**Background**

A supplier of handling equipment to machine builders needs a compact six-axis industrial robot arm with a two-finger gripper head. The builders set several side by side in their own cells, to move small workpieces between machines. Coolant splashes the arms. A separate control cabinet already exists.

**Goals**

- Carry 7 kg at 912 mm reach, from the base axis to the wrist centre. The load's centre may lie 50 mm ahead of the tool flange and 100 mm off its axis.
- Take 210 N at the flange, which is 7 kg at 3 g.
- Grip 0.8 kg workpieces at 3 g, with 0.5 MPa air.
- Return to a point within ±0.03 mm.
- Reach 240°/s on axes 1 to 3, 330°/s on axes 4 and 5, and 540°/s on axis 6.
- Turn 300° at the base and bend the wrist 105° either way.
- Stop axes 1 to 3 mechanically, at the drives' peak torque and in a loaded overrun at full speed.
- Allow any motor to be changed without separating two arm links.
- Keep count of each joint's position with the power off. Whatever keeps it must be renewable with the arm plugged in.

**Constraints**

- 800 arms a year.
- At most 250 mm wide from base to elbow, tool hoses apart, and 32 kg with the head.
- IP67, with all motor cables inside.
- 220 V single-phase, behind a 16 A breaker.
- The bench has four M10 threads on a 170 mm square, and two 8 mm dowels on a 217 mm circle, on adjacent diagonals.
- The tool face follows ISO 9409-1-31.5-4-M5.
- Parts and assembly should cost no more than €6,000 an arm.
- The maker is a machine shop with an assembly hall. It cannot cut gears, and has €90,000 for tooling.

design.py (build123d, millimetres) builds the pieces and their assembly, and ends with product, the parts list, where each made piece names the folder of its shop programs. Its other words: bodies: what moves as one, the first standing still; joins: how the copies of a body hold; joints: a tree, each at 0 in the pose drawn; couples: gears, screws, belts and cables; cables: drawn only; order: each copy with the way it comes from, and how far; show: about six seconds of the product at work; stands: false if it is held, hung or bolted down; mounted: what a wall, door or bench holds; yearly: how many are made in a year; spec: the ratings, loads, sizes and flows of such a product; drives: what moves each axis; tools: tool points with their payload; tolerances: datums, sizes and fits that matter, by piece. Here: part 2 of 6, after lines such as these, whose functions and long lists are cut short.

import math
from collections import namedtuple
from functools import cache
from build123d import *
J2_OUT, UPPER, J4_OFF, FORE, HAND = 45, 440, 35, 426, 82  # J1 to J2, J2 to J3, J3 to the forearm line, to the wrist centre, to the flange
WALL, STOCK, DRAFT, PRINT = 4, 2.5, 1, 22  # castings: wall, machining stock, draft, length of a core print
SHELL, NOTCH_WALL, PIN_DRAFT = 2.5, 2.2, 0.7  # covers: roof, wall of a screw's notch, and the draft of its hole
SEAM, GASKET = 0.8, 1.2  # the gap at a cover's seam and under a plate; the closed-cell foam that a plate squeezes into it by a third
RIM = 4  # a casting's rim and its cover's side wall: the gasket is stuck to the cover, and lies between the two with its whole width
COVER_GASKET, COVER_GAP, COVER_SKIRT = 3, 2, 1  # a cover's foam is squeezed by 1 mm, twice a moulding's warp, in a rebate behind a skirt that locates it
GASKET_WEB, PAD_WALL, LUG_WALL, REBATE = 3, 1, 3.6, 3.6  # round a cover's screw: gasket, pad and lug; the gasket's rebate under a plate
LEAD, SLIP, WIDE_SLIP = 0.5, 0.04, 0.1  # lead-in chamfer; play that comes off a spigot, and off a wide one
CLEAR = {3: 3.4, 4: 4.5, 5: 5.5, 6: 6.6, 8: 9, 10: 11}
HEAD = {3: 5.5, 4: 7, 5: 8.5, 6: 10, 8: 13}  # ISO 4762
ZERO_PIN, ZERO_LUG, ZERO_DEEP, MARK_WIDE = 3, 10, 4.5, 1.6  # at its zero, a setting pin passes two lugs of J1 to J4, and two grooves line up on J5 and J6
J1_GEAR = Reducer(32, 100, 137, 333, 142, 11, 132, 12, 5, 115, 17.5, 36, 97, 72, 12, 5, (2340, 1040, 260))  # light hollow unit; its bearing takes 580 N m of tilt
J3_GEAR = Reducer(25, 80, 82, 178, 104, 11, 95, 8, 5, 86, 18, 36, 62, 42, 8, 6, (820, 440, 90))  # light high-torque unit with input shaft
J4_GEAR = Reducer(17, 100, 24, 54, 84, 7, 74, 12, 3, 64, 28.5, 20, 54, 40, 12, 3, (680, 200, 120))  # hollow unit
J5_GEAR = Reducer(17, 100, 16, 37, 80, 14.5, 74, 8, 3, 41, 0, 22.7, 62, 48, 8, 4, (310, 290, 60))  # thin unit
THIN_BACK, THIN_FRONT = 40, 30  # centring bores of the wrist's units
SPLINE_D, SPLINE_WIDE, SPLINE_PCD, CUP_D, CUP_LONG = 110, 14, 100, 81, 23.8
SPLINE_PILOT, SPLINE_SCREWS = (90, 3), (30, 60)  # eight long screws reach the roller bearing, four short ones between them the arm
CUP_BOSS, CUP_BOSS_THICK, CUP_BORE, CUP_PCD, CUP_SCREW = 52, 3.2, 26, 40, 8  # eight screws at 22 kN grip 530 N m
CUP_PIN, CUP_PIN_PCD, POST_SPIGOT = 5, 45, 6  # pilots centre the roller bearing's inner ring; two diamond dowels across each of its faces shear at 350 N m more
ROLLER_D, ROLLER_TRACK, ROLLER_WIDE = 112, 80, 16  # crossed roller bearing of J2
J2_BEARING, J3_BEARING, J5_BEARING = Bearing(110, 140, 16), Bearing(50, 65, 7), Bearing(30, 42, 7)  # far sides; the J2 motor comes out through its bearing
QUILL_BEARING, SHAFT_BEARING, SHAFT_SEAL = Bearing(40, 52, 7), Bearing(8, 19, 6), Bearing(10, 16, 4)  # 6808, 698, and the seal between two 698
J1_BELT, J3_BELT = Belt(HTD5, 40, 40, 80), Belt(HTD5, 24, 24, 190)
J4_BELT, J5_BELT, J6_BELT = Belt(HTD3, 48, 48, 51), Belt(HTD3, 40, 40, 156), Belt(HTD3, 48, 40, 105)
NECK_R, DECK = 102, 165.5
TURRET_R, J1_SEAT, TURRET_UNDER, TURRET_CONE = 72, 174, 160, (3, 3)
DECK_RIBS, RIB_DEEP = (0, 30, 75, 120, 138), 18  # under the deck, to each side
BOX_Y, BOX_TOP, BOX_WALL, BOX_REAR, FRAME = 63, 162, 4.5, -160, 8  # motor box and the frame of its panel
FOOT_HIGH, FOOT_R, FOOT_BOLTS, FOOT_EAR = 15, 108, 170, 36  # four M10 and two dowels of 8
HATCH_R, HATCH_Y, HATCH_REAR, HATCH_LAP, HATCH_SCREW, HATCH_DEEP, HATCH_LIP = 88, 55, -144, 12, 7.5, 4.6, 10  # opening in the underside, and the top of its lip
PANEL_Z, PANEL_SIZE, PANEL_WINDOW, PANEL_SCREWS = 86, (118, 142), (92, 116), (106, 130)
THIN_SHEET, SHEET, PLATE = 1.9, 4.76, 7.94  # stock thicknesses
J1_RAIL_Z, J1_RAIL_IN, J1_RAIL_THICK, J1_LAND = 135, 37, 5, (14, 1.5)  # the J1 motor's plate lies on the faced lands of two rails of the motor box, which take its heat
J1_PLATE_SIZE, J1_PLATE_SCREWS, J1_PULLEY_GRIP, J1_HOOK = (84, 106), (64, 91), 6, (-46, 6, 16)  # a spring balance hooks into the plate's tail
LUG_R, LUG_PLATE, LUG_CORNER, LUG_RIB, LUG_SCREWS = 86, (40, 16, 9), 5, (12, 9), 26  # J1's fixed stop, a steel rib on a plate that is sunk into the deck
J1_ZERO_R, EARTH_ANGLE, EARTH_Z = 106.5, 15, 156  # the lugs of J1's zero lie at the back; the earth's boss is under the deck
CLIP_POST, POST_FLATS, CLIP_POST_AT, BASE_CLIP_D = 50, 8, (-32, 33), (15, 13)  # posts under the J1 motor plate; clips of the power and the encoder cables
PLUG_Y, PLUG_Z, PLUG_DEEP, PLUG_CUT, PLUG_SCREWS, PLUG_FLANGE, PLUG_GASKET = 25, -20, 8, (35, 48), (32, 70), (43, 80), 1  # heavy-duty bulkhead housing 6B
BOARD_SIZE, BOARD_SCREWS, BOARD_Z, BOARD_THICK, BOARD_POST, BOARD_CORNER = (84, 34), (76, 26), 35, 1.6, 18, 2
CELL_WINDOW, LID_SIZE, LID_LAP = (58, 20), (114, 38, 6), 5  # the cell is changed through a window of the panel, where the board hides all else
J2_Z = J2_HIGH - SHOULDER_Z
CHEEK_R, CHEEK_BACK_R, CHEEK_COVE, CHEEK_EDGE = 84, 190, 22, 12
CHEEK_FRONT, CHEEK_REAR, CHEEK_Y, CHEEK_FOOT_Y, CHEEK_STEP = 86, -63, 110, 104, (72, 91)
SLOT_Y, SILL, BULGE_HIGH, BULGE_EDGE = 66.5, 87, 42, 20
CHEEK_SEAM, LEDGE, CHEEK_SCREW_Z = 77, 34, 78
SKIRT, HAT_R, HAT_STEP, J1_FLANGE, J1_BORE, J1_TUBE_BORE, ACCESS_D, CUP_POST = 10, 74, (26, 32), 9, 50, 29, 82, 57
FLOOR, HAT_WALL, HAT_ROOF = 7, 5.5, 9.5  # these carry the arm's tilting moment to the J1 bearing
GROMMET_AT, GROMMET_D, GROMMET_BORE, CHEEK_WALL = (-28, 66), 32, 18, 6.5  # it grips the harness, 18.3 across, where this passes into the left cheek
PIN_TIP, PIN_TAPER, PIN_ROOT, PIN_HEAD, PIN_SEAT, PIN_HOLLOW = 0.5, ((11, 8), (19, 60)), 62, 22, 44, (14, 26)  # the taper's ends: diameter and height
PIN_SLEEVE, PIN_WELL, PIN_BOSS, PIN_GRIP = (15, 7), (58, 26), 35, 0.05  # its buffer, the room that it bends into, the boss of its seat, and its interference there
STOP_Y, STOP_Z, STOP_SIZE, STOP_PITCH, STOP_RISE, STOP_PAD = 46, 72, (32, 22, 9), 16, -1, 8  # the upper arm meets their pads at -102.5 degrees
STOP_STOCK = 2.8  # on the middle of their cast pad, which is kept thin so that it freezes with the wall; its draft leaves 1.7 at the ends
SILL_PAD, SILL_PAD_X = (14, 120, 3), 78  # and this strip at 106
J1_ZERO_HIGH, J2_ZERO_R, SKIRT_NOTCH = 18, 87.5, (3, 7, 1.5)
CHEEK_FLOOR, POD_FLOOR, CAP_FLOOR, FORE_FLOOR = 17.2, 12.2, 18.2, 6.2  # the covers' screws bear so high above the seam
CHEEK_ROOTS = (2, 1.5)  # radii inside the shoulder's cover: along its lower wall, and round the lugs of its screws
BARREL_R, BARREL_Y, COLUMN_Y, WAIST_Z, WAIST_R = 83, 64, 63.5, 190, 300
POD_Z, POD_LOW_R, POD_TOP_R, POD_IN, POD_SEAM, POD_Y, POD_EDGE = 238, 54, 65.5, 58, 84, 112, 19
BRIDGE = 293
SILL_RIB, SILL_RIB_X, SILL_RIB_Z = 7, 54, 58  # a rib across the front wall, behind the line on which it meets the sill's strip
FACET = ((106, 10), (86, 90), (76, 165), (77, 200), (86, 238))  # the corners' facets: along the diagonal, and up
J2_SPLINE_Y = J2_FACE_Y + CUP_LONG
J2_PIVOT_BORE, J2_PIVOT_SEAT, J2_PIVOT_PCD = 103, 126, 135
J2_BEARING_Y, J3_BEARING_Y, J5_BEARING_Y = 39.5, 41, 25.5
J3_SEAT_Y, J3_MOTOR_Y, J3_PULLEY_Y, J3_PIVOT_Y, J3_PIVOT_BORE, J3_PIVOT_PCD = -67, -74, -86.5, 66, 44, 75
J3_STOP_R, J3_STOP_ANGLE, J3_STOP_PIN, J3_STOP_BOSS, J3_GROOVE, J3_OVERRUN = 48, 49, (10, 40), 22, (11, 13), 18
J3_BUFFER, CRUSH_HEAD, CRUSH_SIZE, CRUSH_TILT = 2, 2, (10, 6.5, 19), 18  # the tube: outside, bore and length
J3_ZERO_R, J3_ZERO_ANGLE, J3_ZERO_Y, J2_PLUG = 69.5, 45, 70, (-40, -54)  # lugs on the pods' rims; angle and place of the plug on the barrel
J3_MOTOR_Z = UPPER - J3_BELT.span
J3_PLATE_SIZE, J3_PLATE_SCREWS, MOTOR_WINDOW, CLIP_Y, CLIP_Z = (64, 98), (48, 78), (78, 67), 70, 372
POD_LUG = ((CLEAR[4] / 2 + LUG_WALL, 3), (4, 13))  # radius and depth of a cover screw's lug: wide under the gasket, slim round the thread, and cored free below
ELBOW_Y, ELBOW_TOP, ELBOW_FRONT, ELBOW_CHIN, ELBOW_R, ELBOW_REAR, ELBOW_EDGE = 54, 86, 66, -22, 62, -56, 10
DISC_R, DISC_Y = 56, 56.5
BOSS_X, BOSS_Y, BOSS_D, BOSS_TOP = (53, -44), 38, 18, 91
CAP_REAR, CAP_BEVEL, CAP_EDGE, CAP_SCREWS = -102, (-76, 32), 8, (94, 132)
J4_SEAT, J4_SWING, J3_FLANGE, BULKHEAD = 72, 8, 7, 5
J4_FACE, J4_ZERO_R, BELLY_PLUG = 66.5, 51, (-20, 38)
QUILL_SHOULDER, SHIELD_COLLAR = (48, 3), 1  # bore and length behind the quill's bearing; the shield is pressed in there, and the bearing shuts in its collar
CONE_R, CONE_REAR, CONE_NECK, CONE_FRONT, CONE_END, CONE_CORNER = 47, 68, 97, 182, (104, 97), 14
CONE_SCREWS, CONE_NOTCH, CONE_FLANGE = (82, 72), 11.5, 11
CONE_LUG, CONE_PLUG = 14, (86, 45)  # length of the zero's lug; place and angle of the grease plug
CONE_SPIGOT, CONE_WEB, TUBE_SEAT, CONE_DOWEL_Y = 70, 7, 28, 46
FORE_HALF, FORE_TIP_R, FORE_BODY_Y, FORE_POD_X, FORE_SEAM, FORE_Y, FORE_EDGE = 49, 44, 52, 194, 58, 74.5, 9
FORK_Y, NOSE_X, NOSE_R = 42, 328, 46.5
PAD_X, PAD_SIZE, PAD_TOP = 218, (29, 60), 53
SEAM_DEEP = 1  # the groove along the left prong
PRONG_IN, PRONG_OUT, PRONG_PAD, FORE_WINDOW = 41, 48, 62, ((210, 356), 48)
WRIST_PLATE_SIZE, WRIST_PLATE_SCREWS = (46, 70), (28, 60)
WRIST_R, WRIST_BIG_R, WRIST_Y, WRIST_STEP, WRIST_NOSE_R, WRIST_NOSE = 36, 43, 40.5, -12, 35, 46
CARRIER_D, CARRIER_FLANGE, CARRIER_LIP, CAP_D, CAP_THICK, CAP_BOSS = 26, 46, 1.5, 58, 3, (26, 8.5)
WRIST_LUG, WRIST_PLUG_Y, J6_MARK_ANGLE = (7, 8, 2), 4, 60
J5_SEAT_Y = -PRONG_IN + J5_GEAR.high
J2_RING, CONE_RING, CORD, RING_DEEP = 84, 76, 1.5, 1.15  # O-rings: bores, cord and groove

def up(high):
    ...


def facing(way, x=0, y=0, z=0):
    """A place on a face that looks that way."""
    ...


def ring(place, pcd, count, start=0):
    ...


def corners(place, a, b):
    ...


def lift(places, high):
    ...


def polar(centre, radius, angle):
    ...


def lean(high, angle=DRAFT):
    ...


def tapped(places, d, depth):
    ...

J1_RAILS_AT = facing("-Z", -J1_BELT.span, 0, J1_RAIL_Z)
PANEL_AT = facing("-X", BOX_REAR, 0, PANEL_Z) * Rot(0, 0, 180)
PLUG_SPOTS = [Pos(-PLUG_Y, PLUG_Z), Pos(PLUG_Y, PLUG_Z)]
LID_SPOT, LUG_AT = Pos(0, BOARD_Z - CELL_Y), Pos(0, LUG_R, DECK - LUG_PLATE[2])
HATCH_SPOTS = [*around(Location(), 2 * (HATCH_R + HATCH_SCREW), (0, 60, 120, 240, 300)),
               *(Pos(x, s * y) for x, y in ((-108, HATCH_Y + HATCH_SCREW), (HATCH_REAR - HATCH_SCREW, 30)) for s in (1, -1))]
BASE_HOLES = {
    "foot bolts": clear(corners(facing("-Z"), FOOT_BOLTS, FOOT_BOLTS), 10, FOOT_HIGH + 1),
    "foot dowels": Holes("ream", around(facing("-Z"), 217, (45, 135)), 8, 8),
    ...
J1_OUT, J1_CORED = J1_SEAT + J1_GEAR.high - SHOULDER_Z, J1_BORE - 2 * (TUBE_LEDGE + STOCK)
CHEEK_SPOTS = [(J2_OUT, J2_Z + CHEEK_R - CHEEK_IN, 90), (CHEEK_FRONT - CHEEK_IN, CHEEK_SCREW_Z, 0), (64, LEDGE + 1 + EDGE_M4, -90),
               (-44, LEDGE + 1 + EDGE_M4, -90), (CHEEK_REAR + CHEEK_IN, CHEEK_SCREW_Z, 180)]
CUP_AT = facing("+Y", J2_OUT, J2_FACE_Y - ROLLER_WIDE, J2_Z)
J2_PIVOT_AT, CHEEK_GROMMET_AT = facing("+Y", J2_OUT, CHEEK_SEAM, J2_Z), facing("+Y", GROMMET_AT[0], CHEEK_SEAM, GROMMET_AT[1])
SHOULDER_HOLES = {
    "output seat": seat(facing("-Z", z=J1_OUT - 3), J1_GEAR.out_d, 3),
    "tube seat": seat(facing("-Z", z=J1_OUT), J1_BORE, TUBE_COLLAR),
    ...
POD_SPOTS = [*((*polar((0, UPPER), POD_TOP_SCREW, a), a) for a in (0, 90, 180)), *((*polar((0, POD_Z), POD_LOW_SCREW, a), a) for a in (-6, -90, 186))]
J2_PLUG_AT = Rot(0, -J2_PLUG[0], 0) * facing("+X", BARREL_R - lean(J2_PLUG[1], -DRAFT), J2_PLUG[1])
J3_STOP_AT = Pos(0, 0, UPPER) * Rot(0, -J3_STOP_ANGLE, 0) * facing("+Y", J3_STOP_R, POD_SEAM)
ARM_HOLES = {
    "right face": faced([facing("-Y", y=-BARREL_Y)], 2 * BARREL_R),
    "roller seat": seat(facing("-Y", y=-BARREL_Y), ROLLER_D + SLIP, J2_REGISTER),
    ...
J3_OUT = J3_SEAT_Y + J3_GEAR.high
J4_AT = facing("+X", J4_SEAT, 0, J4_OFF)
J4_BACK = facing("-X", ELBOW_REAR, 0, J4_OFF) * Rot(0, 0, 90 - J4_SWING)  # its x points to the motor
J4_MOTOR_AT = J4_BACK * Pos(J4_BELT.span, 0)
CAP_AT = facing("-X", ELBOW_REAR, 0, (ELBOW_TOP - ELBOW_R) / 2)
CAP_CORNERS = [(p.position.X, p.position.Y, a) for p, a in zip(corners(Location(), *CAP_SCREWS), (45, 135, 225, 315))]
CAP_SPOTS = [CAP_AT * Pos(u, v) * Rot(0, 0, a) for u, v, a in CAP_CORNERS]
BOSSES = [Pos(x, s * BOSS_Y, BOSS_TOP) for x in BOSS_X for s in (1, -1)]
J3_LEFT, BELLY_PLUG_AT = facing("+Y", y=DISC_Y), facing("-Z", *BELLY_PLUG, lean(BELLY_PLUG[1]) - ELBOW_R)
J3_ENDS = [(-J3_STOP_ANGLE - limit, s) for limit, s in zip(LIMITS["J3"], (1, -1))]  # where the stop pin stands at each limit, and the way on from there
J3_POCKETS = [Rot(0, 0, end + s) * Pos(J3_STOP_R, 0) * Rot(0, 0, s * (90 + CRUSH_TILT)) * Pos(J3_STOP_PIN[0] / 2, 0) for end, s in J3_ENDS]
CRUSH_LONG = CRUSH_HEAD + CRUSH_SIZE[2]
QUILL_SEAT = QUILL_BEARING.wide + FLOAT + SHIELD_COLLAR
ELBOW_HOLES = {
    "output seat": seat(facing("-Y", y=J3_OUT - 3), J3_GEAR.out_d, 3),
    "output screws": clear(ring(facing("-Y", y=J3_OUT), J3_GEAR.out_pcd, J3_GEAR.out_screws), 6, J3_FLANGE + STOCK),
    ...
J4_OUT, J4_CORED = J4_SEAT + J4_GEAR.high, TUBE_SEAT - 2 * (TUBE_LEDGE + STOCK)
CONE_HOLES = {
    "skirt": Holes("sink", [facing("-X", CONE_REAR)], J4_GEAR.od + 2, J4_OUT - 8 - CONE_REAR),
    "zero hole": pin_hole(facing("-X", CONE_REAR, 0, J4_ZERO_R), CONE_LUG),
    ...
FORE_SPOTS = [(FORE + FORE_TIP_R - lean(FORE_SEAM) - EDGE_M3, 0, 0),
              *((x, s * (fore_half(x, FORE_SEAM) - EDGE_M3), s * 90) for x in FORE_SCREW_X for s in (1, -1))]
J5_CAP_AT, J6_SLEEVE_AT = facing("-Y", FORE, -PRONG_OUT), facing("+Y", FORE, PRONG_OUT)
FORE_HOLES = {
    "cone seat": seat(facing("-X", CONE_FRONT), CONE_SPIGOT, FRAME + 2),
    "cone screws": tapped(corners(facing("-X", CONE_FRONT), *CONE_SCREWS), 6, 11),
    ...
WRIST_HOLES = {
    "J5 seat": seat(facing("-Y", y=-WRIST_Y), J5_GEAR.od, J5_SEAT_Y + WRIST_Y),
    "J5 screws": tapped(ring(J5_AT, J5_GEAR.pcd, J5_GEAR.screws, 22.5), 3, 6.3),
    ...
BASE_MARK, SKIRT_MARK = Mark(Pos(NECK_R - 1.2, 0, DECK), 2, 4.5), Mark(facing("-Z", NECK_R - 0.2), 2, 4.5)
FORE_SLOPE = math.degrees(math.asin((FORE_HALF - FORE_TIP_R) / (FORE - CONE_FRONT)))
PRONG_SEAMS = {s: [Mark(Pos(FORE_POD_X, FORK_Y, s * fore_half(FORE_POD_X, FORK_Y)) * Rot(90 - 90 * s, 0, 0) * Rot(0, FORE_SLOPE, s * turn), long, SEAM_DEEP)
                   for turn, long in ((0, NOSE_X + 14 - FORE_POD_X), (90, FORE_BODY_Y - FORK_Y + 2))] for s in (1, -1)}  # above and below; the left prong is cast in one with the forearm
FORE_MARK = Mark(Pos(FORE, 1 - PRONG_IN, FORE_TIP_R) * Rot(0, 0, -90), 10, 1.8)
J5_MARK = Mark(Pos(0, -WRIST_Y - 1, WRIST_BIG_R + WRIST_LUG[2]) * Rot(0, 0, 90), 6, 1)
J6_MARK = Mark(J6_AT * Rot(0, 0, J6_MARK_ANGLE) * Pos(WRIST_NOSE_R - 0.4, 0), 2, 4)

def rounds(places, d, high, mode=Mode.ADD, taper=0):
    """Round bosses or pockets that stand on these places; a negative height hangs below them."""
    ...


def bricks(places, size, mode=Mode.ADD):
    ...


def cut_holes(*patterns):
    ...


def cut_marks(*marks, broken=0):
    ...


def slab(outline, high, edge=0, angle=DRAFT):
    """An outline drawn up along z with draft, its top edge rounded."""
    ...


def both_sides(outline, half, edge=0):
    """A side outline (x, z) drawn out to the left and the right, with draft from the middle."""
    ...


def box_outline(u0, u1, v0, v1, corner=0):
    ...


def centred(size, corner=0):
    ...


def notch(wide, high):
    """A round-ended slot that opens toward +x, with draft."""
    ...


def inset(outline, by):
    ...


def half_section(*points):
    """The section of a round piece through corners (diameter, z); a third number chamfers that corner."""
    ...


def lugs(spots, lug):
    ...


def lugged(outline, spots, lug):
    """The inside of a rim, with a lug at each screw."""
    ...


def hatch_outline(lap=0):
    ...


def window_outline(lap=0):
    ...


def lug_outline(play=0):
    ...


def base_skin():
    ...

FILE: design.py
@cache
def base_core():
    roof = BOX_TOP - BOX_WALL
    with BuildPart() as core:
        add(up(HATCH_LIP) * slab(Face(Wire.make_circle(NECK_R - 1 - WALL + lean(DECK - HATCH_LIP))), TURRET_UNDER - HATCH_LIP, 5))
        inner = BOX_Y - BOX_WALL + lean(BOX_TOP - HATCH_LIP)
        add(up(HATCH_LIP) * slab(box_outline(BOX_REAR + BULKHEAD, 0, -inner, inner, 6), roof - HATCH_LIP, 3))
        rounds(HATCH_SPOTS, 12, FOOT_HIGH + 1, Mode.SUBTRACT)
        with BuildSketch(Plane.XZ, mode=Mode.PRIVATE) as rib:
            Polygon((J1_GEAR.body / 2 + 2, TURRET_UNDER + 1), (J1_GEAR.body / 2 + 2, TURRET_UNDER - RIB_DEEP / 2), (TURRET_R, TURRET_UNDER - RIB_DEEP),
                    (NECK_R - 2, TURRET_UNDER - RIB_DEEP), (NECK_R - 2, TURRET_UNDER + 1), align=None)
        for angle in sorted({s * a for a in DECK_RIBS for s in (1, -1)}):
            extrude(Rot(0, 0, angle) * rib.sketch, amount=WALL / 2, both=True, mode=Mode.SUBTRACT)
        for wide, high in ((BOX_Y - J1_RAIL_IN - 2, J1_RAIL_THICK), (J1_LAND[0], J1_RAIL_THICK + J1_LAND[1] + STOCK)):  # the rails, and their lands
            bricks(ring(J1_RAILS_AT * up(-J1_RAIL_THICK - J1_LAND[1]), 2 * J1_RAIL_IN + wide, 2, 90), (wide, J1_PLATE_SIZE[0], high), Mode.SUBTRACT)
        rounds(BASE_HOLES["rail screws"].places, 13, J1_RAIL_Z - BOX_TOP, Mode.SUBTRACT)
        rounds(BASE_HOLES["earth face"].places, 14, -10, Mode.SUBTRACT)
        bricks([LUG_AT * up(-WALL)], (LUG_PLATE[0] + 2 * WALL, LUG_PLATE[1] + 2 * WALL, LUG_PLATE[2]), Mode.SUBTRACT)
        rounds(BASE_HOLES["lug screws"].places, 14, -16, Mode.SUBTRACT)
        rounds(BASE_HOLES["panel screws"].places, 14, -13, Mode.SUBTRACT)
        extrude(Pos(0, 0, -STOCK) * hatch_outline(), amount=FOOT_HIGH + STOCK + 1)
        add(facing("-Z", z=-STOCK) * slab(hatch_outline(), PRINT))
        rounds([Pos(0, 0, TURRET_UNDER - 10)], J1_GEAR.body - 2 * STOCK, J1_SEAT - TURRET_UNDER + 10 + STOCK)
        rounds([Pos(0, 0, J1_SEAT + STOCK)], J1_GEAR.body - 2 * STOCK, PRINT, taper=5)
        extrude(PANEL_AT * Pos(0, 0, 8) * window_outline(), amount=-24)
        add(Pos(0, 0, -STOCK) * slab(box_outline(BOX_REAR - 34, BOX_REAR - STOCK, -BOX_Y - 17, BOX_Y + 17), BOX_TOP + 12))
    return core.part


def make_base():
    with BuildPart() as base:
        add(base_skin())
        add(base_core(), mode=Mode.SUBTRACT)
        split(bisect_by=Plane.XY)
        split(bisect_by=Plane.YZ.offset(BOX_REAR))
        extrude(hatch_outline(HATCH_LAP + 0.5), amount=HATCH_DEEP, mode=Mode.SUBTRACT)
        extrude(hatch_outline(REBATE), amount=HATCH_DEEP + SEAM, mode=Mode.SUBTRACT)
        extrude(PANEL_AT * window_outline(REBATE), amount=-SEAM, mode=Mode.SUBTRACT)
        extrude(LUG_AT * lug_outline(SLIP), amount=LUG_PLATE[2], mode=Mode.SUBTRACT)
        cut_holes(*BASE_HOLES.values())
        cut_marks(BASE_MARK)
    return base.part


def cheek_outline(wall=0, low=-30):
    centre = (J2_OUT, J2_Z)
    back_x, cove_x = CHEEK_REAR + CHEEK_BACK_R, CHEEK_FRONT + CHEEK_COVE
    back_z = J2_Z - math.sqrt((CHEEK_BACK_R - CHEEK_R) ** 2 - (back_x - J2_OUT) ** 2)
    cove_z = J2_Z - math.sqrt((CHEEK_R + CHEEK_COVE) ** 2 - (cove_x - J2_OUT) ** 2)
    back = polar(centre, CHEEK_R - wall, math.degrees(math.atan2(J2_Z - back_z, J2_OUT - back_x)))
    chin = polar(centre, CHEEK_R - wall, math.degrees(math.atan2(cove_z - J2_Z, cove_x - J2_OUT)))
    with BuildSketch() as outline:
        with BuildLine():
            Polyline((CHEEK_REAR + wall, back_z), (CHEEK_REAR + wall, low), (CHEEK_FRONT - wall, low), (CHEEK_FRONT - wall, cove_z))
            RadiusArc((CHEEK_FRONT - wall, cove_z), chin, CHEEK_COVE + wall)
            ThreePointArc(chin, polar(centre, CHEEK_R - wall, 45), back)
            RadiusArc(back, (CHEEK_REAR + wall, back_z), wall - CHEEK_BACK_R)
        make_face()
    return outline.sketch


@cache
def cheeks(wall=0):
    """Both cheeks and all between them: each round top stands proud of its foot."""
    foot = (Plane.XZ * slab(cheek_outline(wall), CHEEK_FOOT_Y - wall, CHEEK_EDGE - wall)).split(Plane.XY.offset(CHEEK_STEP[0]), Keep.BOTTOM)
    top = (Plane.XZ * slab(cheek_outline(wall), CHEEK_Y - wall, CHEEK_EDGE - wall)).split(Plane.XY.offset(CHEEK_STEP[1]))
    with BuildPart() as body:
        loft([foot.faces().sort_by(Axis.Z)[-1], top.faces().sort_by(Axis.Z)[0]], ruled=True)
        add([foot, top])
        split(bisect_by=Plane.XY.offset(-12))
        mirror(about=Plane.XZ)
    return body.part


def bulge(wall, low):
    with BuildPart() as neck:
        rounds([Pos(0, 0, low)], 2 * (NECK_R - wall), BULGE_HIGH - wall - low)
        fillet(neck.faces().sort_by(Axis.Z)[-1].edges(), BULGE_EDGE - wall)
    return neck.part


def pin_well(wall=0):
    """The room round J1's stop pin: long at its tip, square at its root."""
    long, wide = (side + 2 * wall for side in PIN_WELL)
    with BuildPart() as well:
        loft([Pos(0, -LUG_R, z) * centred((size, wide), 6 + wall) for size, z in ((long, SKIRT - 2), (wide, PIN_ROOT + wall))], ruled=True)
    return well.part


@cache
def shoulder_skin():
    with BuildPart() as skin:
        add(cheeks())
        add(facing("+Y", y=CHEEK_SEAM + STOCK) * slab(box_outline(-90, 150, -300, -LEDGE - STOCK), 40, angle=-DRAFT), mode=Mode.SUBTRACT)
        add(bulge(0, -11), rotation=(0, 0, 90))
        add(both_sides(box_outline(CHEEK_REAR - STOP_STOCK, CHEEK_REAR + 3, STOP_Z - 12, STOP_Z + 12), STOP_Y + 17))  # pad of the stop blocks
        add(Plane.XZ.offset(SLOT_Y - 2) * slab(box_outline(J2_OUT - 7, J2_OUT + 7, J2_Z + CHEEK_R - 4, J2_Z + J2_ZERO_R + ZERO_LUG / 2), CHEEK_SEAM - SLOT_Y + 2, angle=4))  # lugs of the zeros
        add(both_sides(box_outline(-J1_ZERO_R - ZERO_LUG / 2, 4 - NECK_R, -11, J1_ZERO_HIGH), ZERO_LUG / 2))
        wide, high, deep = SKIRT_NOTCH
        add(Plane.XZ.offset(CHEEK_FOOT_Y - deep) * slab(box_outline(-wide / 2, wide / 2, -14, high), 2 * deep, angle=-5), mode=Mode.SUBTRACT)
    return skin.part


@cache
def shoulder_core():
    neck, (low, high), pin_root = J1_GEAR.body / 2 + 3, HAT_STEP, Pos(0, -LUG_R, PIN_ROOT)
    with BuildPart() as core:
        add(cheeks(WALL))
        split(bisect_by=Plane.XY.offset(SKIRT + FLOOR))
        add(bulge(WALL, SKIRT + FLOOR), rotation=(0, 0, 90))
        bricks([Pos(0, 0, SILL - WALL)], (400, 2 * (SLOT_Y + WALL), 200), Mode.SUBTRACT)
        bricks([Pos(0, CHEEK_SEAM - CHEEK_WALL + 25, LEDGE - WALL)], (400, 50, 250), Mode.SUBTRACT)  # the left cheek's wall, solid out to its seam
        revolve(half_section((0, 0), (2 * (HAT_R + HAT_WALL), 0), (2 * (HAT_R + HAT_WALL), low + HAT_WALL - 1), (2 * (neck + HAT_WALL), high + HAT_WALL - 1),
                             (2 * (neck + HAT_WALL), J1_OUT - 3 + HAT_ROOF, 6), (J1_GEAR.out_d + 4, J1_OUT - 3 + HAT_ROOF),
                             (J1_GEAR.out_d - 2, J1_OUT + J1_FLANGE + STOCK), (0, J1_OUT + J1_FLANGE + STOCK)), Axis.Z, mode=Mode.SUBTRACT)
        recess, deep = facing("-Y", J2_OUT, -SLOT_Y, J2_Z), 2 - SLOT_Y - CUP_AT.position.Y
        rounds([recess], ROLLER_D + 4 + 2 * WALL, deep + WALL, Mode.SUBTRACT)
        rounds([recess], CUP_POST, CHEEK_Y - SLOT_Y, Mode.SUBTRACT)
        add(pin_well(WALL), mode=Mode.SUBTRACT)
        rounds([pin_root], PIN_BOSS, PIN_SEAT + WALL, Mode.SUBTRACT)
        bricks([Pos(0, -(CHEEK_Y + SLOT_Y) / 2, PIN_ROOT)], (PIN_BOSS / 2, CHEEK_Y - SLOT_Y - 6, PIN_SEAT + WALL), Mode.SUBTRACT)  # it ties the boss to both walls of the cheek
        rounds(SHOULDER_HOLES["cover screws"].places, 12, -14, Mode.SUBTRACT)
        rounds(SHOULDER_HOLES["block screws"].places, 11, -14, Mode.SUBTRACT)
        # the slot between the cheeks, the recess of the J2 bearing, and the openings
        add(both_sides(box_outline(CHEEK_REAR - PRINT, J2_OUT + CHEEK_R + PRINT, SILL - 0.5, J2_Z + CHEEK_R + PRINT), SLOT_Y))
        rounds(lift([recess], -1), ROLLER_D + 4, deep + 1)
        rounds(lift([CUP_AT], STOCK), CUP_POST, -8, Mode.SUBTRACT)
        rounds([CUP_AT], CUP_BORE + 2 * STOCK, POST_SPIGOT + STOCK, Mode.SUBTRACT)
        rounds([Pos(0, 0, SILL - 8)], ACCESS_D - 2 * STOCK, 12)
        revolve(half_section((0, -8), (2 * (NECK_R - 5), -8), (2 * (NECK_R - 5), SKIRT, 2), (2 * HAT_R, SKIRT), (2 * HAT_R, low), (2 * neck, high),
                             (2 * neck, J1_OUT - 3, 3), (J1_CORED, J1_OUT - 3), (J1_CORED, J1_OUT + 14), (0, J1_OUT + 14)), Axis.Z)
        extrude(up(SKIRT) * box_outline(CHEEK_REAR + 6, CHEEK_FRONT - 6, 5 - CHEEK_FOOT_Y, CHEEK_FOOT_Y - 5, CHEEK_EDGE - WALL), amount=-SKIRT - 8)
        add([pin_well(), Pos(0, 2 * HAT_WALL + 2) * pin_well().split(Plane.XY.offset(low), Keep.BOTTOM)])  # its foot opens toward the reducer
        rounds([pin_root], PIN_HEAD - 2 * STOCK, PIN_SEAT + WALL + 1)
        add(both_sides(box_outline(-NECK_R - 16, NECK_R + 10, -32, -STOCK), CHEEK_FOOT_Y + 8))
        rounds([facing("+Y", J2_OUT, SLOT_Y - 2, J2_Z)], J2_PIVOT_SEAT - 2 * STOCK, CHEEK_SEAM - SLOT_Y + 4 + PRINT, taper=DRAFT)
        rounds(lift([CHEEK_GROMMET_AT], -CHEEK_WALL - 2), GROMMET_D - 2 * STOCK, CHEEK_WALL + 4 + PRINT, taper=DRAFT)
    return core.part


def make_shoulder():
    with BuildPart() as shoulder:
        add(shoulder_skin())
        add(shoulder_core(), mode=Mode.SUBTRACT)
        split(bisect_by=Plane.XY)
        bricks([Pos(0, CHEEK_SEAM + 25, LEDGE)], (400, 50, 250), Mode.SUBTRACT)
        bricks([facing("-X", CHEEK_REAR, 0, STOP_Z)], (150, 28, 6), Mode.SUBTRACT)
        revolve(CUP_AT * half_section((0, POST_SPIGOT), (CUP_BORE - SLIP, POST_SPIGOT, LEAD), (CUP_BORE - SLIP, 0), (CUP_POST + 6, 0), (CUP_POST + 6, 12), (0, 12)),
                CUP_AT.z_axis, mode=Mode.SUBTRACT)  # the face and the pilot of the roller bearing
        cut_holes(*SHOULDER_HOLES.values())
        cut_marks(SKIRT_MARK)
    return shoulder.part


POD_FLARE = math.degrees(math.asin((POD_LOW_R - POD_TOP_R) / (UPPER - POD_Z)))


def pod_outline(wall=0):
    low, top = POD_LOW_R - wall, POD_TOP_R - wall
    with BuildSketch() as outline:
        with BuildLine():
            a, b = polar((0, POD_Z), low, POD_FLARE), polar((0, UPPER), top, POD_FLARE)
            Line(a, b)
            ThreePointArc(b, (0, UPPER + top), (-b[0], b[1]))
            Line((-b[0], b[1]), (-a[0], a[1]))
            ThreePointArc((-a[0], a[1]), (0, POD_Z - low), a)
        make_face()
    return outline.sketch


def arm_outline(wall=0):
    top = polar((0, UPPER), POD_TOP_R, POD_FLARE)
    waist = (top[0] + lean(top[1] - WAIST_Z, POD_FLARE), WAIST_Z)
    root = polar((0, 0), BARREL_R, math.degrees(math.atan2(waist[1], waist[0]) - math.acos(BARREL_R / math.hypot(*waist))))
    with BuildSketch() as outline:
        with BuildLine():
            Polyline(root, waist, top)
            ThreePointArc(top, (0, UPPER + POD_TOP_R), (-top[0], top[1]))
            Polyline(*[(-x, z) for x, z in (top, waist, root)])
            ThreePointArc((-root[0], root[1]), (0, -BARREL_R), root)
        make_face()
        fillet([v for v in outline.vertices() if abs(v.Y - WAIST_Z) < 0.01], WAIST_R)
    return inset(outline.sketch, wall)


def facets(wall=0):
    """What is taken off the column's four corners."""
    points = [(d - wall, z) for d, z in FACET]
    with BuildPart() as chip:
        with BuildSketch(Plane.XZ):
            with BuildLine():
                Spline(*points)
                Polyline(points[-1], (120, points[-1][1]), (120, points[0][1]), points[0])
            make_face()
        extrude(amount=45, both=True)
    return [Rot(0, 0, a) * chip.part for a in (45, 135, 225, 315)]

def bridge_outline(wall=0):
    """All that lies above the bridge between the pods."""
    with BuildSketch() as outline:
        Polygon((-84, BRIDGE - 34), (-50, BRIDGE), (50, BRIDGE), (84, BRIDGE - 34), (84, UPPER + POD_TOP_R + PRINT), (-84, UPPER + POD_TOP_R + PRINT), align=None)
        fillet([v for v in outline.vertices() if abs(v.Y - BRIDGE) < 0.01], 14)
    return inset(outline.sketch, -wall)


@cache
def upper_arm_skin():
    with BuildPart() as skin:
        add(Plane.XZ * slab(arm_outline(), COLUMN_Y))
        rounds([facing("-Y", y=-COLUMN_Y)], 2 * BARREL_R - 4, BARREL_Y + STOCK - COLUMN_Y, taper=5)
        add(facets(), mode=Mode.SUBTRACT)
        add(Plane.XZ.offset(COLUMN_Y) * slab(pod_outline(lean(COLUMN_Y)), POD_SEAM + STOCK - COLUMN_Y))
        with BuildSketch(Plane.XZ.offset(COLUMN_Y - 1)):  # chin under the pod
            with Locations((0, POD_Z - 32)):
                Circle(40)
        with BuildSketch(Plane.XZ.offset(POD_SEAM - 4)):
            with Locations((0, POD_Z - 13)):
                Circle(38)
        loft()
        lug = Pos(0, UPPER) * Rot(0, 0, J3_ZERO_ANGLE) * box_outline(POD_TOP_R - 6, J3_ZERO_R + ZERO_LUG / 2, -ZERO_LUG / 2, ZERO_LUG / 2, 2)
        add(Plane.XZ.offset(POD_IN - 2) * slab(lug, J3_ZERO_Y - POD_IN + 2, angle=3))  # lug of the zero
        mirror(about=Plane.XZ)
    return skin.part


@cache
def upper_arm_core():
    with BuildPart() as core:
        add(Plane.XZ * slab(arm_outline(WALL), COLUMN_Y - WALL, 3))
        add(facets(WALL), mode=Mode.SUBTRACT)
        extrude(Plane.XZ.offset(-1) * bridge_outline(WALL), amount=COLUMN_Y + 1, mode=Mode.SUBTRACT)
        extrude(Plane.XZ.offset(POD_IN) * pod_outline(-6), amount=10, mode=Mode.SUBTRACT)
        add(Plane.XZ * slab(bridge_outline(), POD_IN))
        extrude(Plane.XZ.offset(POD_IN + WALL) * inset(pod_outline(lean(POD_SEAM)), RIM), amount=POD_SEAM + STOCK - POD_IN - WALL)
        for radius, deep in POD_LUG:
            extrude(Plane.XZ.offset(POD_SEAM + STOCK) * lugs(POD_SPOTS, radius), amount=-deep - STOCK, mode=Mode.SUBTRACT)
        add(Plane.XZ.offset(POD_SEAM + STOCK) * slab(pod_outline(lean(POD_SEAM) + 2), PRINT, angle=3))
        wide, high = MOTOR_WINDOW
        extrude(Plane.XZ.offset(POD_IN - 6) * box_outline(-wide / 2, wide / 2, J3_MOTOR_Z - high / 2, J3_MOTOR_Z + high / 2, 6), amount=14)
        mirror(about=Plane.XZ)
        # bosses of the two joints and of the J3 motor
        rounds([facing("+Y", y=-BARREL_Y)], SPLINE_D + 6, J2_SPLINE_Y + BARREL_Y + STOCK, Mode.SUBTRACT)
        rounds([J2_PLUG_AT], 14, SPLINE_D / 2 - BARREL_R, Mode.SUBTRACT)
        rounds(ARM_HOLES["J2 zero hole"].places, ZERO_LUG + 1, -ZERO_DEEP - 5, Mode.SUBTRACT)
        extrude(J3_STOP_AT * Pos(3, 0, STOCK) * centred((J3_STOP_BOSS + 4, J3_STOP_BOSS), 3), amount=POD_IN + 1 - POD_SEAM - STOCK, mode=Mode.SUBTRACT)
        bricks([facing("+X", SILL_RIB_X, 0, SILL_RIB_Z)], (2 * COLUMN_Y, SILL_RIB, BARREL_R - SILL_RIB_X), Mode.SUBTRACT)
        rounds([facing("+Y", y=J2_BEARING_Y - WALL)], J2_BEARING.od + 2 * WALL, BARREL_Y, Mode.SUBTRACT)
        rounds([facing("+Y", 0, J3_SEAT_Y - STOCK, UPPER)], J3_GEAR.od + 0.5, -J3_SEAT_Y + STOCK - POD_IN - 1, Mode.SUBTRACT)
        rounds([facing("-Y", 0, J3_PIVOT_Y + STOCK, UPPER)], J3_PIVOT_PCD + 7, J3_PIVOT_Y + STOCK - POD_IN - 1, Mode.SUBTRACT)
        rounds(ARM_HOLES["plate faces"].places, 12, J3_MOTOR_Y - STOCK + POD_IN + 1, Mode.SUBTRACT)
        rounds(ARM_HOLES["holder faces"].places, 12, POD_IN + 1 - J3_PIVOT_Y - STOCK, Mode.SUBTRACT)
        rounds(ARM_HOLES["clip face"].places, 12, POD_IN + 1 - CLIP_Y - STOCK, Mode.SUBTRACT)
        # cored bores
        rounds([facing("-Y", y=J2_SPLINE_Y + 5)], SPLINE_PILOT[0] - 2 * STOCK, J2_SPLINE_Y + BARREL_Y + 5 + STOCK + PRINT, taper=DRAFT)
        rounds([facing("+Y", y=J2_BEARING_Y - 2 * WALL)], J2_BEARING.od - 11, BARREL_Y - J2_BEARING_Y + 2 * WALL + STOCK + PRINT, taper=DRAFT / 2)
        rounds([facing("-Y", 0, 2 - POD_IN, UPPER)], J3_GEAR.body - 2 * STOCK, 20)
        rounds([facing("+Y", 0, POD_IN - 2, UPPER)], J3_BEARING.od + 1 - 2 * STOCK, 20)
    return core.part


def make_upper_arm():
    with BuildPart() as arm:
        add(upper_arm_skin())
        add(upper_arm_core(), mode=Mode.SUBTRACT)
        split(bisect_by=Plane.XZ.offset(POD_SEAM), keep=Keep.BOTTOM)
        split(bisect_by=Plane.XZ.offset(-POD_SEAM))
        cut_holes(*ARM_HOLES.values())
    return arm.part


def elbow_outline(wall=0, rear=ELBOW_REAR - 24):
    chin = (ELBOW_FRONT, ELBOW_CHIN)
    belly = polar((0, 0), ELBOW_R, math.degrees(math.atan2(chin[1], chin[0]) - math.acos(ELBOW_R / math.hypot(*chin))))
    with BuildSketch() as outline:
        with BuildLine():
            Polyline(belly, chin, (ELBOW_FRONT, ELBOW_TOP), (rear, ELBOW_TOP), (rear, -ELBOW_R), (0, -ELBOW_R))
            RadiusArc((0, -ELBOW_R), belly, -ELBOW_R)
        make_face()
    return inset(outline.sketch, wall)


def elbow_body(wall=0, rear=ELBOW_REAR - 24):
    """The box of the elbow, its long edges rounded; the front face keeps its corners."""
    with BuildPart() as body:
        add(Plane.XZ * slab(elbow_outline(wall, rear), ELBOW_Y - wall))
        side = body.faces().sort_by(Axis.Y)[0]
        fillet(side.edges().sort_by(Axis.X)[1:-1], ELBOW_EDGE - wall)
        mirror(about=Plane.XZ)
    return body.part


def stop_groove(wide=J3_GROOVE[0]):
    """The way of J3's stop pin, with its overrun."""
    first, last = (end + s * J3_OVERRUN for end, s in J3_ENDS)
    with BuildSketch() as groove:
        SlotArc(Edge.make_three_point_arc(*(polar((0, 0), J3_STOP_R, a) for a in (first, (first + last) / 2, last))), wide)
    return groove.sketch


def stop_pockets(wall=0):
    """Each holds a buffer and its crush tube."""
    half = J3_GROOVE[1] / 2 + wall
    return [J3_LEFT * p * box_outline(-3 - wall, J3_BUFFER + CRUSH_LONG + wall, -half, half, 2.5 + wall) for p in J3_POCKETS]


@cache
def elbow_skin():
    with BuildPart() as skin:
        add(elbow_body())
        rounds([facing(way, y=s * (ELBOW_Y - 8)) for way, s in (("+Y", 1), ("-Y", -1))], 2 * DISC_R, DISC_Y - ELBOW_Y + 8, taper=3)
        rounds([facing("+X", ELBOW_FRONT - 3, 0, J4_OFF)], J4_GEAR.od + 2 * STOCK, 18)
        rounds([facing("+X", ELBOW_FRONT - 3, 0, J4_OFF)], 2 * CONE_R + 2, J4_FACE + STOCK - ELBOW_FRONT + 3)
        rounds(lift(BOSSES, STOCK), BOSS_D, -11)
        add(both_sides(box_outline(ELBOW_FRONT - 10, J4_FACE + STOCK, ELBOW_TOP - 6, J4_OFF + J4_ZERO_R + ZERO_LUG / 2), ZERO_LUG / 2))  # lug of the zero
    return skin.part


@cache
def elbow_core():
    with BuildPart() as core:
        add(elbow_body(WALL, ELBOW_REAR + BULKHEAD - WALL))
        revolve(facing("+Y") * half_section((0, -DISC_Y), (J3_GEAR.body + 4 + 2 * WALL, -DISC_Y), (J3_GEAR.body + 4 + 2 * WALL, J3_OUT + 1, 5), (70, J3_OUT + 1),
                                            (62, J3_OUT + J3_FLANGE + STOCK), (0, J3_OUT + J3_FLANGE + STOCK)), Axis.Y, mode=Mode.SUBTRACT)
        rounds([facing("+Y", y=J3_BEARING_Y - WALL)], J3_BEARING.od + 2 * WALL, 20, Mode.SUBTRACT)
        rounds([J3_LEFT], 2 * J3_STOP_R - J3_GROOVE[0] - 2 * WALL + 1, -J3_GROOVE[1] - WALL, Mode.SUBTRACT)
        for outline in (J3_LEFT * stop_groove(J3_GROOVE[0] + 2 * WALL), *stop_pockets(WALL)):
            extrude(outline, amount=-J3_GROOVE[1] - WALL, mode=Mode.SUBTRACT)
        rounds(ELBOW_HOLES["J3 zero hole"].places, ZERO_LUG + 1, -ZERO_DEEP - 5, Mode.SUBTRACT)
        rounds(ELBOW_HOLES["J4 zero hole"].places, ZERO_LUG + 1, -ZERO_DEEP - 5, Mode.SUBTRACT)
        rounds([BELLY_PLUG_AT], 13, -8, Mode.SUBTRACT)
        rounds([J4_AT], J4_GEAR.od, -12, Mode.SUBTRACT)
        rounds([J4_BACK], QUILL_BEARING.od + 2 * WALL, -QUILL_SEAT - QUILL_SHOULDER[1], Mode.SUBTRACT)
        rounds(ELBOW_HOLES["plate screws"].places + CAP_SPOTS, 11, -12.5, Mode.SUBTRACT)
        rounds(BOSSES, BOSS_D - 1, -18, Mode.SUBTRACT)
        # recess of the J3 reducer, cored bores, window of the bulkhead, prints
        revolve(facing("-Y") * half_section((0, 0), (24, 0), (24, 3 - J3_OUT), (J3_GEAR.body + 4, 3 - J3_OUT, 2), (J3_GEAR.body + 4, DISC_Y),
                                            (J3_GEAR.body + 2, DISC_Y + PRINT), (0, DISC_Y + PRINT)), Axis.Y)
        rounds([facing("+Y", y=J3_BEARING_Y - 2 * WALL)], 56, DISC_Y - J3_BEARING_Y + 2 * WALL + PRINT, taper=DRAFT)
        rounds(lift([J4_AT], -16), J4_GEAR.body - 2 * STOCK, 24)
        rounds(lift([J4_BACK], 6), 44, -20)
        extrude(J4_MOTOR_AT * Pos(0, 0, 6) * box_outline(-22.5, 30, -23, 23, 4), amount=-22)
        add(both_sides(box_outline(ELBOW_REAR - 32, ELBOW_REAR - STOCK, -ELBOW_R - 8, ELBOW_TOP + 8), ELBOW_Y + 8))
        add(both_sides(box_outline(J4_SEAT + STOCK, J4_SEAT + STOCK + PRINT, J4_OFF - 50, J4_OFF + 50), 50))
    return core.part


def make_elbow():
    with BuildPart() as elbow:
        add(elbow_skin())
        add(elbow_core(), mode=Mode.SUBTRACT)
        split(bisect_by=Plane.YZ.offset(ELBOW_REAR))
        split(bisect_by=Plane.YZ.offset(J4_SEAT), keep=Keep.BOTTOM)
        revolve(J4_AT * half_section((J4_GEAR.od, 0), (J4_GEAR.od, J4_FACE - J4_SEAT), (120, J4_FACE - J4_SEAT), (120, 0)), J4_AT.z_axis, mode=Mode.SUBTRACT)  # the cone runs round this
        for outline in (J3_LEFT * stop_groove(), *stop_pockets()):
            extrude(outline, amount=-J3_GROOVE[1], mode=Mode.SUBTRACT)
        cut_holes(*ELBOW_HOLES.values())
    return elbow.part


def cone_body(wall, start, end):
    """Round at the elbow, a rounded oblong at the forearm."""
    def section(x):
        share = min((x - CONE_NECK) / (CONE_FRONT - CONE_NECK), 1)
        wide, high = (2 * (CONE_R - wall) + share * (size - 2 * CONE_R) for size in CONE_END)
        corner = CONE_R - 0.3 + share * (CONE_CORNER + 0.3 - CONE_R) - wall
        return Plane.YZ.offset(x) * box_outline(-wide / 2, wide / 2, -high / 2, high / 2, corner)

    with BuildPart() as body:
        loft([section(start), section(end)], ruled=True)
    return body.part


@cache
def cone_skin():
    with BuildPart() as skin:
        add(cone_body(0, CONE_NECK, CONE_FRONT))
        extrude(skin.faces().sort_by(Axis.X)[-1], amount=3 + STOCK)
        rounds([facing("-X", CONE_NECK)], 2 * CONE_R - 0.2, CONE_NECK - CONE_REAR + STOCK, taper=DRAFT)
        for u, v in (tuple(p.position)[:2] for p in corners(Location(), *CONE_SCREWS)):  # a notch for each screw
            with Locations(facing("-X", CONE_FRONT - CONE_FLANGE - 2) * Pos(u, v) * Rot(0, 0, math.degrees(math.atan2(v, u)))):
                add(notch(CONE_NOTCH, CONE_FRONT - CONE_NECK), mode=Mode.SUBTRACT)
        add(facing("-X", CONE_REAR + CONE_LUG) * slab(box_outline(-ZERO_LUG / 2, ZERO_LUG / 2, -J4_ZERO_R - ZERO_LUG / 2, 3 - CONE_R), CONE_LUG + STOCK))  # lug of the zero
    return skin.part


@cache
def cone_core():
    flange, skirt = CONE_FRONT - 8.5, CONE_HOLES["skirt"].d - 2 * STOCK
    with BuildPart() as core:
        add(cone_body(WALL, CONE_NECK, flange))
        rounds(corners(facing("-X", CONE_FRONT), *CONE_SCREWS), CONE_NOTCH + 1 + 2 * WALL, CONE_FRONT - CONE_NECK + 1, Mode.SUBTRACT)
        rounds([facing("+X", CONE_NECK - 1)], 54, J4_OUT + CONE_WEB + STOCK + 1 - CONE_NECK, Mode.SUBTRACT)
        revolve(facing("+X") * half_section((0, CONE_REAR - PRINT), (skirt - 1, CONE_REAR - PRINT), (skirt, CONE_REAR), (skirt, J4_OUT - 8),
                                            (J4_GEAR.body + 6, J4_OUT - 3), (J4_CORED, J4_OUT - 3), (J4_CORED, flange - 5), (60, flange - 5),
                                            (60, CONE_FRONT + 3 + STOCK), (58, CONE_FRONT + 3 + STOCK + PRINT), (0, CONE_FRONT + 3 + STOCK + PRINT)), Axis.X)
    return core.part


def ring_groove(place, bore):
    """Face groove of an O-ring."""
    return place * half_section((bore - 0.5, 0), (bore + 3.5, 0), (bore + 3.5, -RING_DEEP), (bore - 0.5, -RING_DEEP))


def make_cone():
    face = facing("+X", CONE_FRONT)
    with BuildPart() as cone:
        add(cone_skin())
        add(cone_core(), mode=Mode.SUBTRACT)
        split(bisect_by=Plane.YZ.offset(CONE_REAR))
        revolve(face * half_section((0, 3), (CONE_SPIGOT - SLIP, 3, LEAD), (CONE_SPIGOT - SLIP, 0), (160, 0), (160, 10), (0, 10)), Axis.X, mode=Mode.SUBTRACT)
        revolve(ring_groove(face, CONE_RING), Axis.X, mode=Mode.SUBTRACT)
        cut_holes(*CONE_HOLES.values())
    return cone.part


def fore_outline(wall=0, start=FORE_POD_X, corner=7):
    tip = polar((FORE, 0), FORE_TIP_R, 90 - FORE_SLOPE)
    half = tip[1] + lean(tip[0] - start, FORE_SLOPE)
    with BuildSketch() as outline:
        with BuildLine():
            Polyline(tip, (start, half), (start, -half), (tip[0], -tip[1]))
            ThreePointArc((tip[0], -tip[1]), (FORE + FORE_TIP_R, 0), tip)
        make_face()
        fillet(outline.vertices().group_by(Axis.X)[0], corner)
    return inset(outline.sketch, wall)


def fork_outline(wall=0):
    """The gap between the prongs, ahead of the forearm's round nose."""
    with BuildSketch() as outline:
        add(box_outline(NOSE_X + 3, FORE + FORE_TIP_R + PRINT, -FORE_HALF - 16, FORE_HALF + 16))
        with Locations((NOSE_X, 0)):
            Circle(NOSE_R - wall, mode=Mode.SUBTRACT)
    return outline.sketch


@cache
def forearm_skin():
    with BuildPart() as skin:
        add(Plane.XZ * slab(fore_outline(start=CONE_FRONT - 16), FORE_BODY_Y))
        with BuildSketch(Plane.YZ.offset(FORE_POD_X - 1)):  # corners that match the cone's
            Rectangle(150, 150)
            RectangleRounded(CONE_END[0] + 0.4, CONE_END[1] + 2, CONE_CORNER + 1, mode=Mode.SUBTRACT)
        extrude(amount=-40, mode=Mode.SUBTRACT)
        add(Plane.XZ.offset(FORE_BODY_Y) * slab(fore_outline(lean(FORE_BODY_Y)), FORE_SEAM + STOCK - FORE_BODY_Y))
        add(Plane.XZ * slab(box_outline(PAD_X - PAD_SIZE[0] / 2, PAD_X + PAD_SIZE[0] / 2, FORE_HALF - 4, PAD_TOP, 1.5), PAD_SIZE[1] / 2, 1))
        mirror(about=Plane.XZ)
    return skin.part


@cache
def forearm_core():
    (x0, x1), high = FORE_WINDOW
    a, b = WRIST_PLATE_SCREWS
    with BuildPart() as core:
        add(Plane.XZ * slab(fore_outline(WALL, CONE_FRONT + FRAME - WALL), FORK_Y))
        extrude(Plane.XZ.offset(-1) * fork_outline(WALL), amount=FORK_Y + 2, mode=Mode.SUBTRACT)
        add(Plane.XZ * slab(fork_outline(), FORK_Y))
        extrude(Plane.XZ.offset(FORK_Y + WALL) * lugged(fore_outline(lean(FORE_SEAM)), FORE_SPOTS, CLEAR[3] / 2 + LUG_WALL), amount=FORE_SEAM + STOCK - FORK_Y - WALL)
        rounds([facing("-Y", FORE, STOCK - PRONG_IN)], PRONG_PAD, PRONG_OUT - PRONG_IN + 2 * STOCK, Mode.SUBTRACT)
        bricks([facing("-Y", FORE - (J5_BELT.span + J6_BELT.span) / 2, -FORK_Y - 1, s * (b / 2 - 0.5)) for s in (1, -1)],
               (J5_BELT.span - J6_BELT.span + a + 14, 11, PRONG_OUT + STOCK - FORK_Y - 1), Mode.SUBTRACT)
        extrude(Plane.XZ.offset(FORK_Y - 2) * box_outline(x0, x1, -high / 2, high / 2, 6), amount=WALL + 8)
        add(Plane.XZ.offset(FORE_SEAM + STOCK) * slab(fore_outline(lean(FORE_SEAM) + 2), PRINT, angle=3))
        add(Plane.XZ * slab(box_outline(CONE_FRONT - 28, CONE_FRONT - STOCK, -FORE_HALF - 8, FORE_HALF + 8), FORE_BODY_Y + 8))
        mirror(about=Plane.XZ)
        rounds(FORE_HOLES["cone screws"].places, 14, -17, Mode.SUBTRACT)
        rounds([facing("+X", CONE_FRONT - 8)], CONE_SPIGOT - 2 * STOCK, FRAME + 12)
        rounds(lift([J5_CAP_AT], 6), THIN_FRONT - 2 * STOCK, -20)
        rounds(lift([J6_SLEEVE_AT], 6), J5_BEARING.od - 2 * STOCK, -20)
    return core.part


def make_forearm():
    with BuildPart() as forearm:
        add(forearm_skin())
        add(forearm_core(), mode=Mode.SUBTRACT)
        split(bisect_by=Plane.YZ.offset(CONE_FRONT))
        split(bisect_by=Plane.XZ.offset(FORE_SEAM), keep=Keep.BOTTOM)
        split(bisect_by=Plane.XZ.offset(-FORE_SEAM))
        rounds([facing("+Y", FORE, -PRONG_IN)], PRONG_PAD + 2, 2 * PRONG_IN, Mode.SUBTRACT)
        for way, y in (("-Y", -PRONG_OUT), ("+Y", PRONG_OUT)):  # lands of the motor plates
            bricks([facing(way, FORE - (J5_BELT.span + J6_BELT.span) / 2, y)], (J5_BELT.span - J6_BELT.span + WRIST_PLATE_SIZE[0], WRIST_PLATE_SIZE[1] + 1, STOCK), Mode.SUBTRACT)
        cut_holes(*FORE_HOLES.values())
        cut_marks(FORE_MARK)
        cut_marks(*PRONG_SEAMS[1], *PRONG_SEAMS[-1], broken=SEAM_DEEP - MARK_WIDE / 2)
    return forearm.part


@cache
def wrist_skin():
    end = WRIST_Y + 10
    with BuildPart() as skin:
        revolve(facing("+Y") * half_section((0, -end), (2 * WRIST_BIG_R, -end), (2 * WRIST_BIG_R, WRIST_STEP + 3, 2), (2 * WRIST_R, WRIST_STEP + 4), (2 * WRIST_R, end), (0, end)), Axis.Y)
        rounds([facing("+X")], 2 * WRIST_NOSE_R, WRIST_NOSE + 10)
        wide, long, high = WRIST_LUG
        for side, radius in ((-1, WRIST_BIG_R), (1, WRIST_R)):  # a lug at each rim
            add(Pos(0, side * (WRIST_Y - long / 2 + STOCK), radius - 2) * slab(centred((wide, long + 2 * STOCK), 2), high + 2, 0.8, 5))
    return skin.part


@cache
def wrist_core():
    with BuildPart() as core:
        revolve(facing("+Y") * half_section((0, -WRIST_Y - 6), (J5_GEAR.od - 2 * STOCK, -WRIST_Y - 6), (J5_GEAR.od - 2 * STOCK, J5_SEAT_Y - STOCK), (44, J5_SEAT_Y - STOCK),
                                            (44, J5_SEAT_Y + WALL), (2 * WRIST_R - 10, J5_SEAT_Y + 10), (2 * WRIST_R - 10, J5_BEARING_Y - WALL - 1, 3), (34, J5_BEARING_Y - WALL - 1),
                                            (34, WRIST_Y + 6), (0, WRIST_Y + 6)), Axis.Y)
        rounds(WRIST_HOLES["plug face"].places + WRIST_HOLES["outlet face"].places, 13, -8, Mode.SUBTRACT)
        rounds([facing("+X")], CARRIER_D - 2 * STOCK, WRIST_NOSE + 6)
        for outline in (box_outline(-48, 48, -WRIST_Y - STOCK - PRINT, -WRIST_Y - STOCK), box_outline(-42, 42, WRIST_Y + STOCK, WRIST_Y + STOCK + PRINT),
                        box_outline(WRIST_NOSE + STOCK, WRIST_NOSE + STOCK + PRINT, -39, 39)):
            add([slab(outline, 48), slab(outline, 48).mirror(Plane.XY)])
    return core.part


def make_wrist():
    with BuildPart() as wrist:
        add(wrist_skin())
        add(wrist_core(), mode=Mode.SUBTRACT)
        split(bisect_by=Plane.XZ.offset(WRIST_Y), keep=Keep.BOTTOM)
        split(bisect_by=Plane.XZ.offset(-WRIST_Y))
        split(bisect_by=Plane.YZ.offset(WRIST_NOSE), keep=Keep.BOTTOM)
        cut_holes(*WRIST_HOLES.values())
        cut_marks(J5_MARK, J6_MARK)
    return wrist.part


# ---------------------------------------------------------------- moulded covers, gaskets and buffers
def screw_pins(places, floor, screw):
    """The screw holes of a cover, which widen toward its rim."""
    r = CLEAR[screw] / 2
    return [p * Solid.make_cone(r + lean(floor, PIN_DRAFT), r, floor) for p in places]


def screw_pad(screw):
    """It lands on the casting: the screw clamps solid, and the seam keeps its width."""
    with BuildSketch() as outline:
        with Locations((0.6, 0)):
            SlotCenterToCenter(1.2, CLEAR[screw] + 2 * PAD_WALL)
    return slab(outline.sketch, COVER_GAP, angle=-3)


def rebate(outline):
    """The gasket's room behind a cover's skirt, from the casting's face up."""
    return slab(inset(outline, COVER_SKIRT), COVER_GAP, angle=3)


def cover(outside, inside, room, places, floor, screw, root=0):
    """A shell with a notch at each screw; the notch's floor stands on a lug of the wall, whose root may be rounded."""
    well = HEAD[screw] + 1
    with BuildPart() as hollow:
        add(inside)
        if root:
            for place in places:
                add(place * notch(well + 2 * (NOTCH_WALL - lean(floor - SHELL)), 50), mode=Mode.SUBTRACT)
                fillet([edge for edge in hollow.edges(Select.NEW) if Plane(place).to_local_coords(edge.center()).Z > COVER_GAP], root)
        else:
            with Locations(*lift(places, floor - SHELL)):
                add(notch(well + 2 * NOTCH_WALL, 50), mode=Mode.SUBTRACT)
            with Locations(*places):
                add(notch(CLEAR[screw] + 2 * LUG_WALL, floor - 1), mode=Mode.SUBTRACT)
    with BuildPart() as shell:
        add(outside)
        add(hollow.part, mode=Mode.SUBTRACT)
        add(room, mode=Mode.SUBTRACT)
        with Locations(*places):
            add(screw_pad(screw))
        with Locations(*lift(places, floor)):
            add(notch(well, 50), mode=Mode.SUBTRACT)
        add(screw_pins(places, floor, screw), mode=Mode.SUBTRACT)
    return shell.part


def cheek_rim():
    return cheek_outline(lean(CHEEK_SEAM), LEDGE + 1)


def make_shoulder_cover():
    def body(wall, roof):
        with BuildPart() as block:
            add(Pos(0, wall - roof) * cheeks(wall))
            split(bisect_by=Plane.XZ.offset(-CHEEK_SEAM - SEAM), keep=Keep.BOTTOM)
            split(bisect_by=Plane((0, CHEEK_SEAM, LEDGE + 1 + wall), z_dir=(0, -lean(1), 1)))
            if wall:
                fillet(block.faces().sort_by(Axis.Z)[0].edges().sort_by(Axis.Y)[1:], CHEEK_ROOTS[0])
        return block.part

    room = (Plane.XZ.offset(CHEEK_SEAM) * rebate(cheek_rim())).mirror(Plane.XZ)
    return cover(body(0, 0), body(RIM, SHELL), room, SHOULDER_HOLES["cover screws"].places, CHEEK_FLOOR, 4, CHEEK_ROOTS[1])


def side_cover(outline, seam, top, edge, places, floor, screw):
    outside, inside = (Plane.XZ.offset(seam + SEAM) * slab(outline(lean(seam) + wall), top - seam - SEAM - roof, edge - wall) for wall, roof in ((0, 0), (RIM, SHELL)))
    return cover(outside, inside, Plane.XZ.offset(seam) * rebate(outline(lean(seam))), places, floor, screw)


def make_arm_cover():
    return side_cover(pod_outline, POD_SEAM, POD_Y, POD_EDGE, ARM_HOLES["right cover screws"].places, POD_FLOOR, 4)


def make_forearm_cover():
    return side_cover(fore_outline, FORE_SEAM, FORE_Y, FORE_EDGE, FORE_HOLES["right cover screws"].places, FORE_FLOOR, 3)


def cap_outline(wall=0):
    half = (ELBOW_TOP + ELBOW_R) / 2 - lean(ELBOW_Y / 2) - wall
    return box_outline(wall - ELBOW_Y, ELBOW_Y - wall, -half, half, ELBOW_EDGE - wall)


def make_elbow_cap():
    def body(wall, roof):
        x, z = CAP_BEVEL
        with BuildPart() as block:
            add(CAP_AT * Pos(0, 0, SEAM) * slab(cap_outline(wall), ELBOW_REAR - CAP_REAR - SEAM - roof))
            split(bisect_by=Plane((x, 0, ELBOW_TOP), z_dir=(ELBOW_TOP - z, 0, CAP_REAR - x)).offset(roof))
            fillet([e for e in block.edges() if e.bounding_box().max.X < ELBOW_REAR - 2 * SEAM], CAP_EDGE - wall)
        return block.part

    return cover(body(0, 0), body(RIM, SHELL), CAP_AT * rebate(cap_outline()), CAP_SPOTS, CAP_FLOOR, 4)


def gasket(outline, opening, thick=GASKET):
    with BuildPart() as sheet:
        with BuildSketch():
            add(outline)
            add(opening, mode=Mode.SUBTRACT)
        extrude(amount=thick)
    return sheet.part


def rim_gasket(outline, spots, screw):
    """It runs inside the screws, so that no hole passes it by."""
    wide = CLEAR[screw] + 2 * PAD_WALL
    with BuildSketch() as notched:
        add(inset(outline, COVER_SKIRT))
        with Locations(*[Pos(x, z) * Rot(0, 0, a) * Pos(wide, 0) for x, z, a in spots]):
            SlotCenterToCenter(2 * wide, wide, mode=Mode.SUBTRACT)
    return gasket(notched.sketch, lugged(outline, spots, wide / 2 + GASKET_WEB), COVER_GASKET)


def make_shoulder_gasket():
    return rim_gasket(cheek_rim(), CHEEK_SPOTS, 4)


def make_arm_gasket():
    return rim_gasket(pod_outline(lean(POD_SEAM)), POD_SPOTS, 4)


def make_elbow_gasket():
    return rim_gasket(cap_outline(), CAP_CORNERS, 4)

def make_forearm_gasket():
    return rim_gasket(fore_outline(lean(FORE_SEAM)), FORE_SPOTS, 3)


def make_bottom_gasket():
    return gasket(hatch_outline(REBATE - 0.2), hatch_outline(REBATE - 0.3 - GASKET_WEB))


def make_panel_gasket():
    return gasket(window_outline(REBATE - 0.2), window_outline(REBATE - 0.3 - GASKET_WEB))


def cell_outline(lap=0):
    return centred([side + 2 * lap for side in CELL_WINDOW], 2 + lap)


def make_lid_gasket():
    return gasket(cell_outline(LID_LAP - 0.2), cell_outline())


def buffer_strip(size):
    with BuildPart() as strip:
        with BuildSketch():
            RectangleRounded(*size[:2], 1)
        extrude(amount=size[2])
    return strip.part


def make_stop_pad():
    return buffer_strip((STOP_SIZE[0], STOP_SIZE[2], STOP_PAD))


def make_sill_pad():
    return buffer_strip(SILL_PAD)


# ---------------------------------------------------------------- laser-cut plates
PLUG_HOLES = [p for spot in PLUG_SPOTS for p in corners(spot, *PLUG_SCREWS)]
BOARD_SPOTS = corners(Pos(0, BOARD_Z), *BOARD_SCREWS)
LID_SCREWS = ring(Location(), PANEL_SCREWS[0], 2)  # outside the panel's gasket
PANEL_TAPS = [tapped(lift(PLUG_HOLES + [LID_SPOT * p for p in LID_SCREWS], SHEET), 4, SHEET), tapped(lift(BOARD_SPOTS, SHEET), 3, SHEET)]
CLIP_POST_TAPS = tapped([Pos(J1_BELT.span + CLIP_POST_AT[0], s * CLIP_POST_AT[1], PLATE) for s in (1, -1)], 5, PLATE)


def make_bottom_plate():
    with BuildPart() as plate:
        with BuildSketch():
            add(hatch_outline(HATCH_LAP))
            with Locations(*HATCH_SPOTS):
                Circle(CLEAR[4] / 2, mode=Mode.SUBTRACT)
        extrude(amount=THIN_SHEET)
    return plate.part
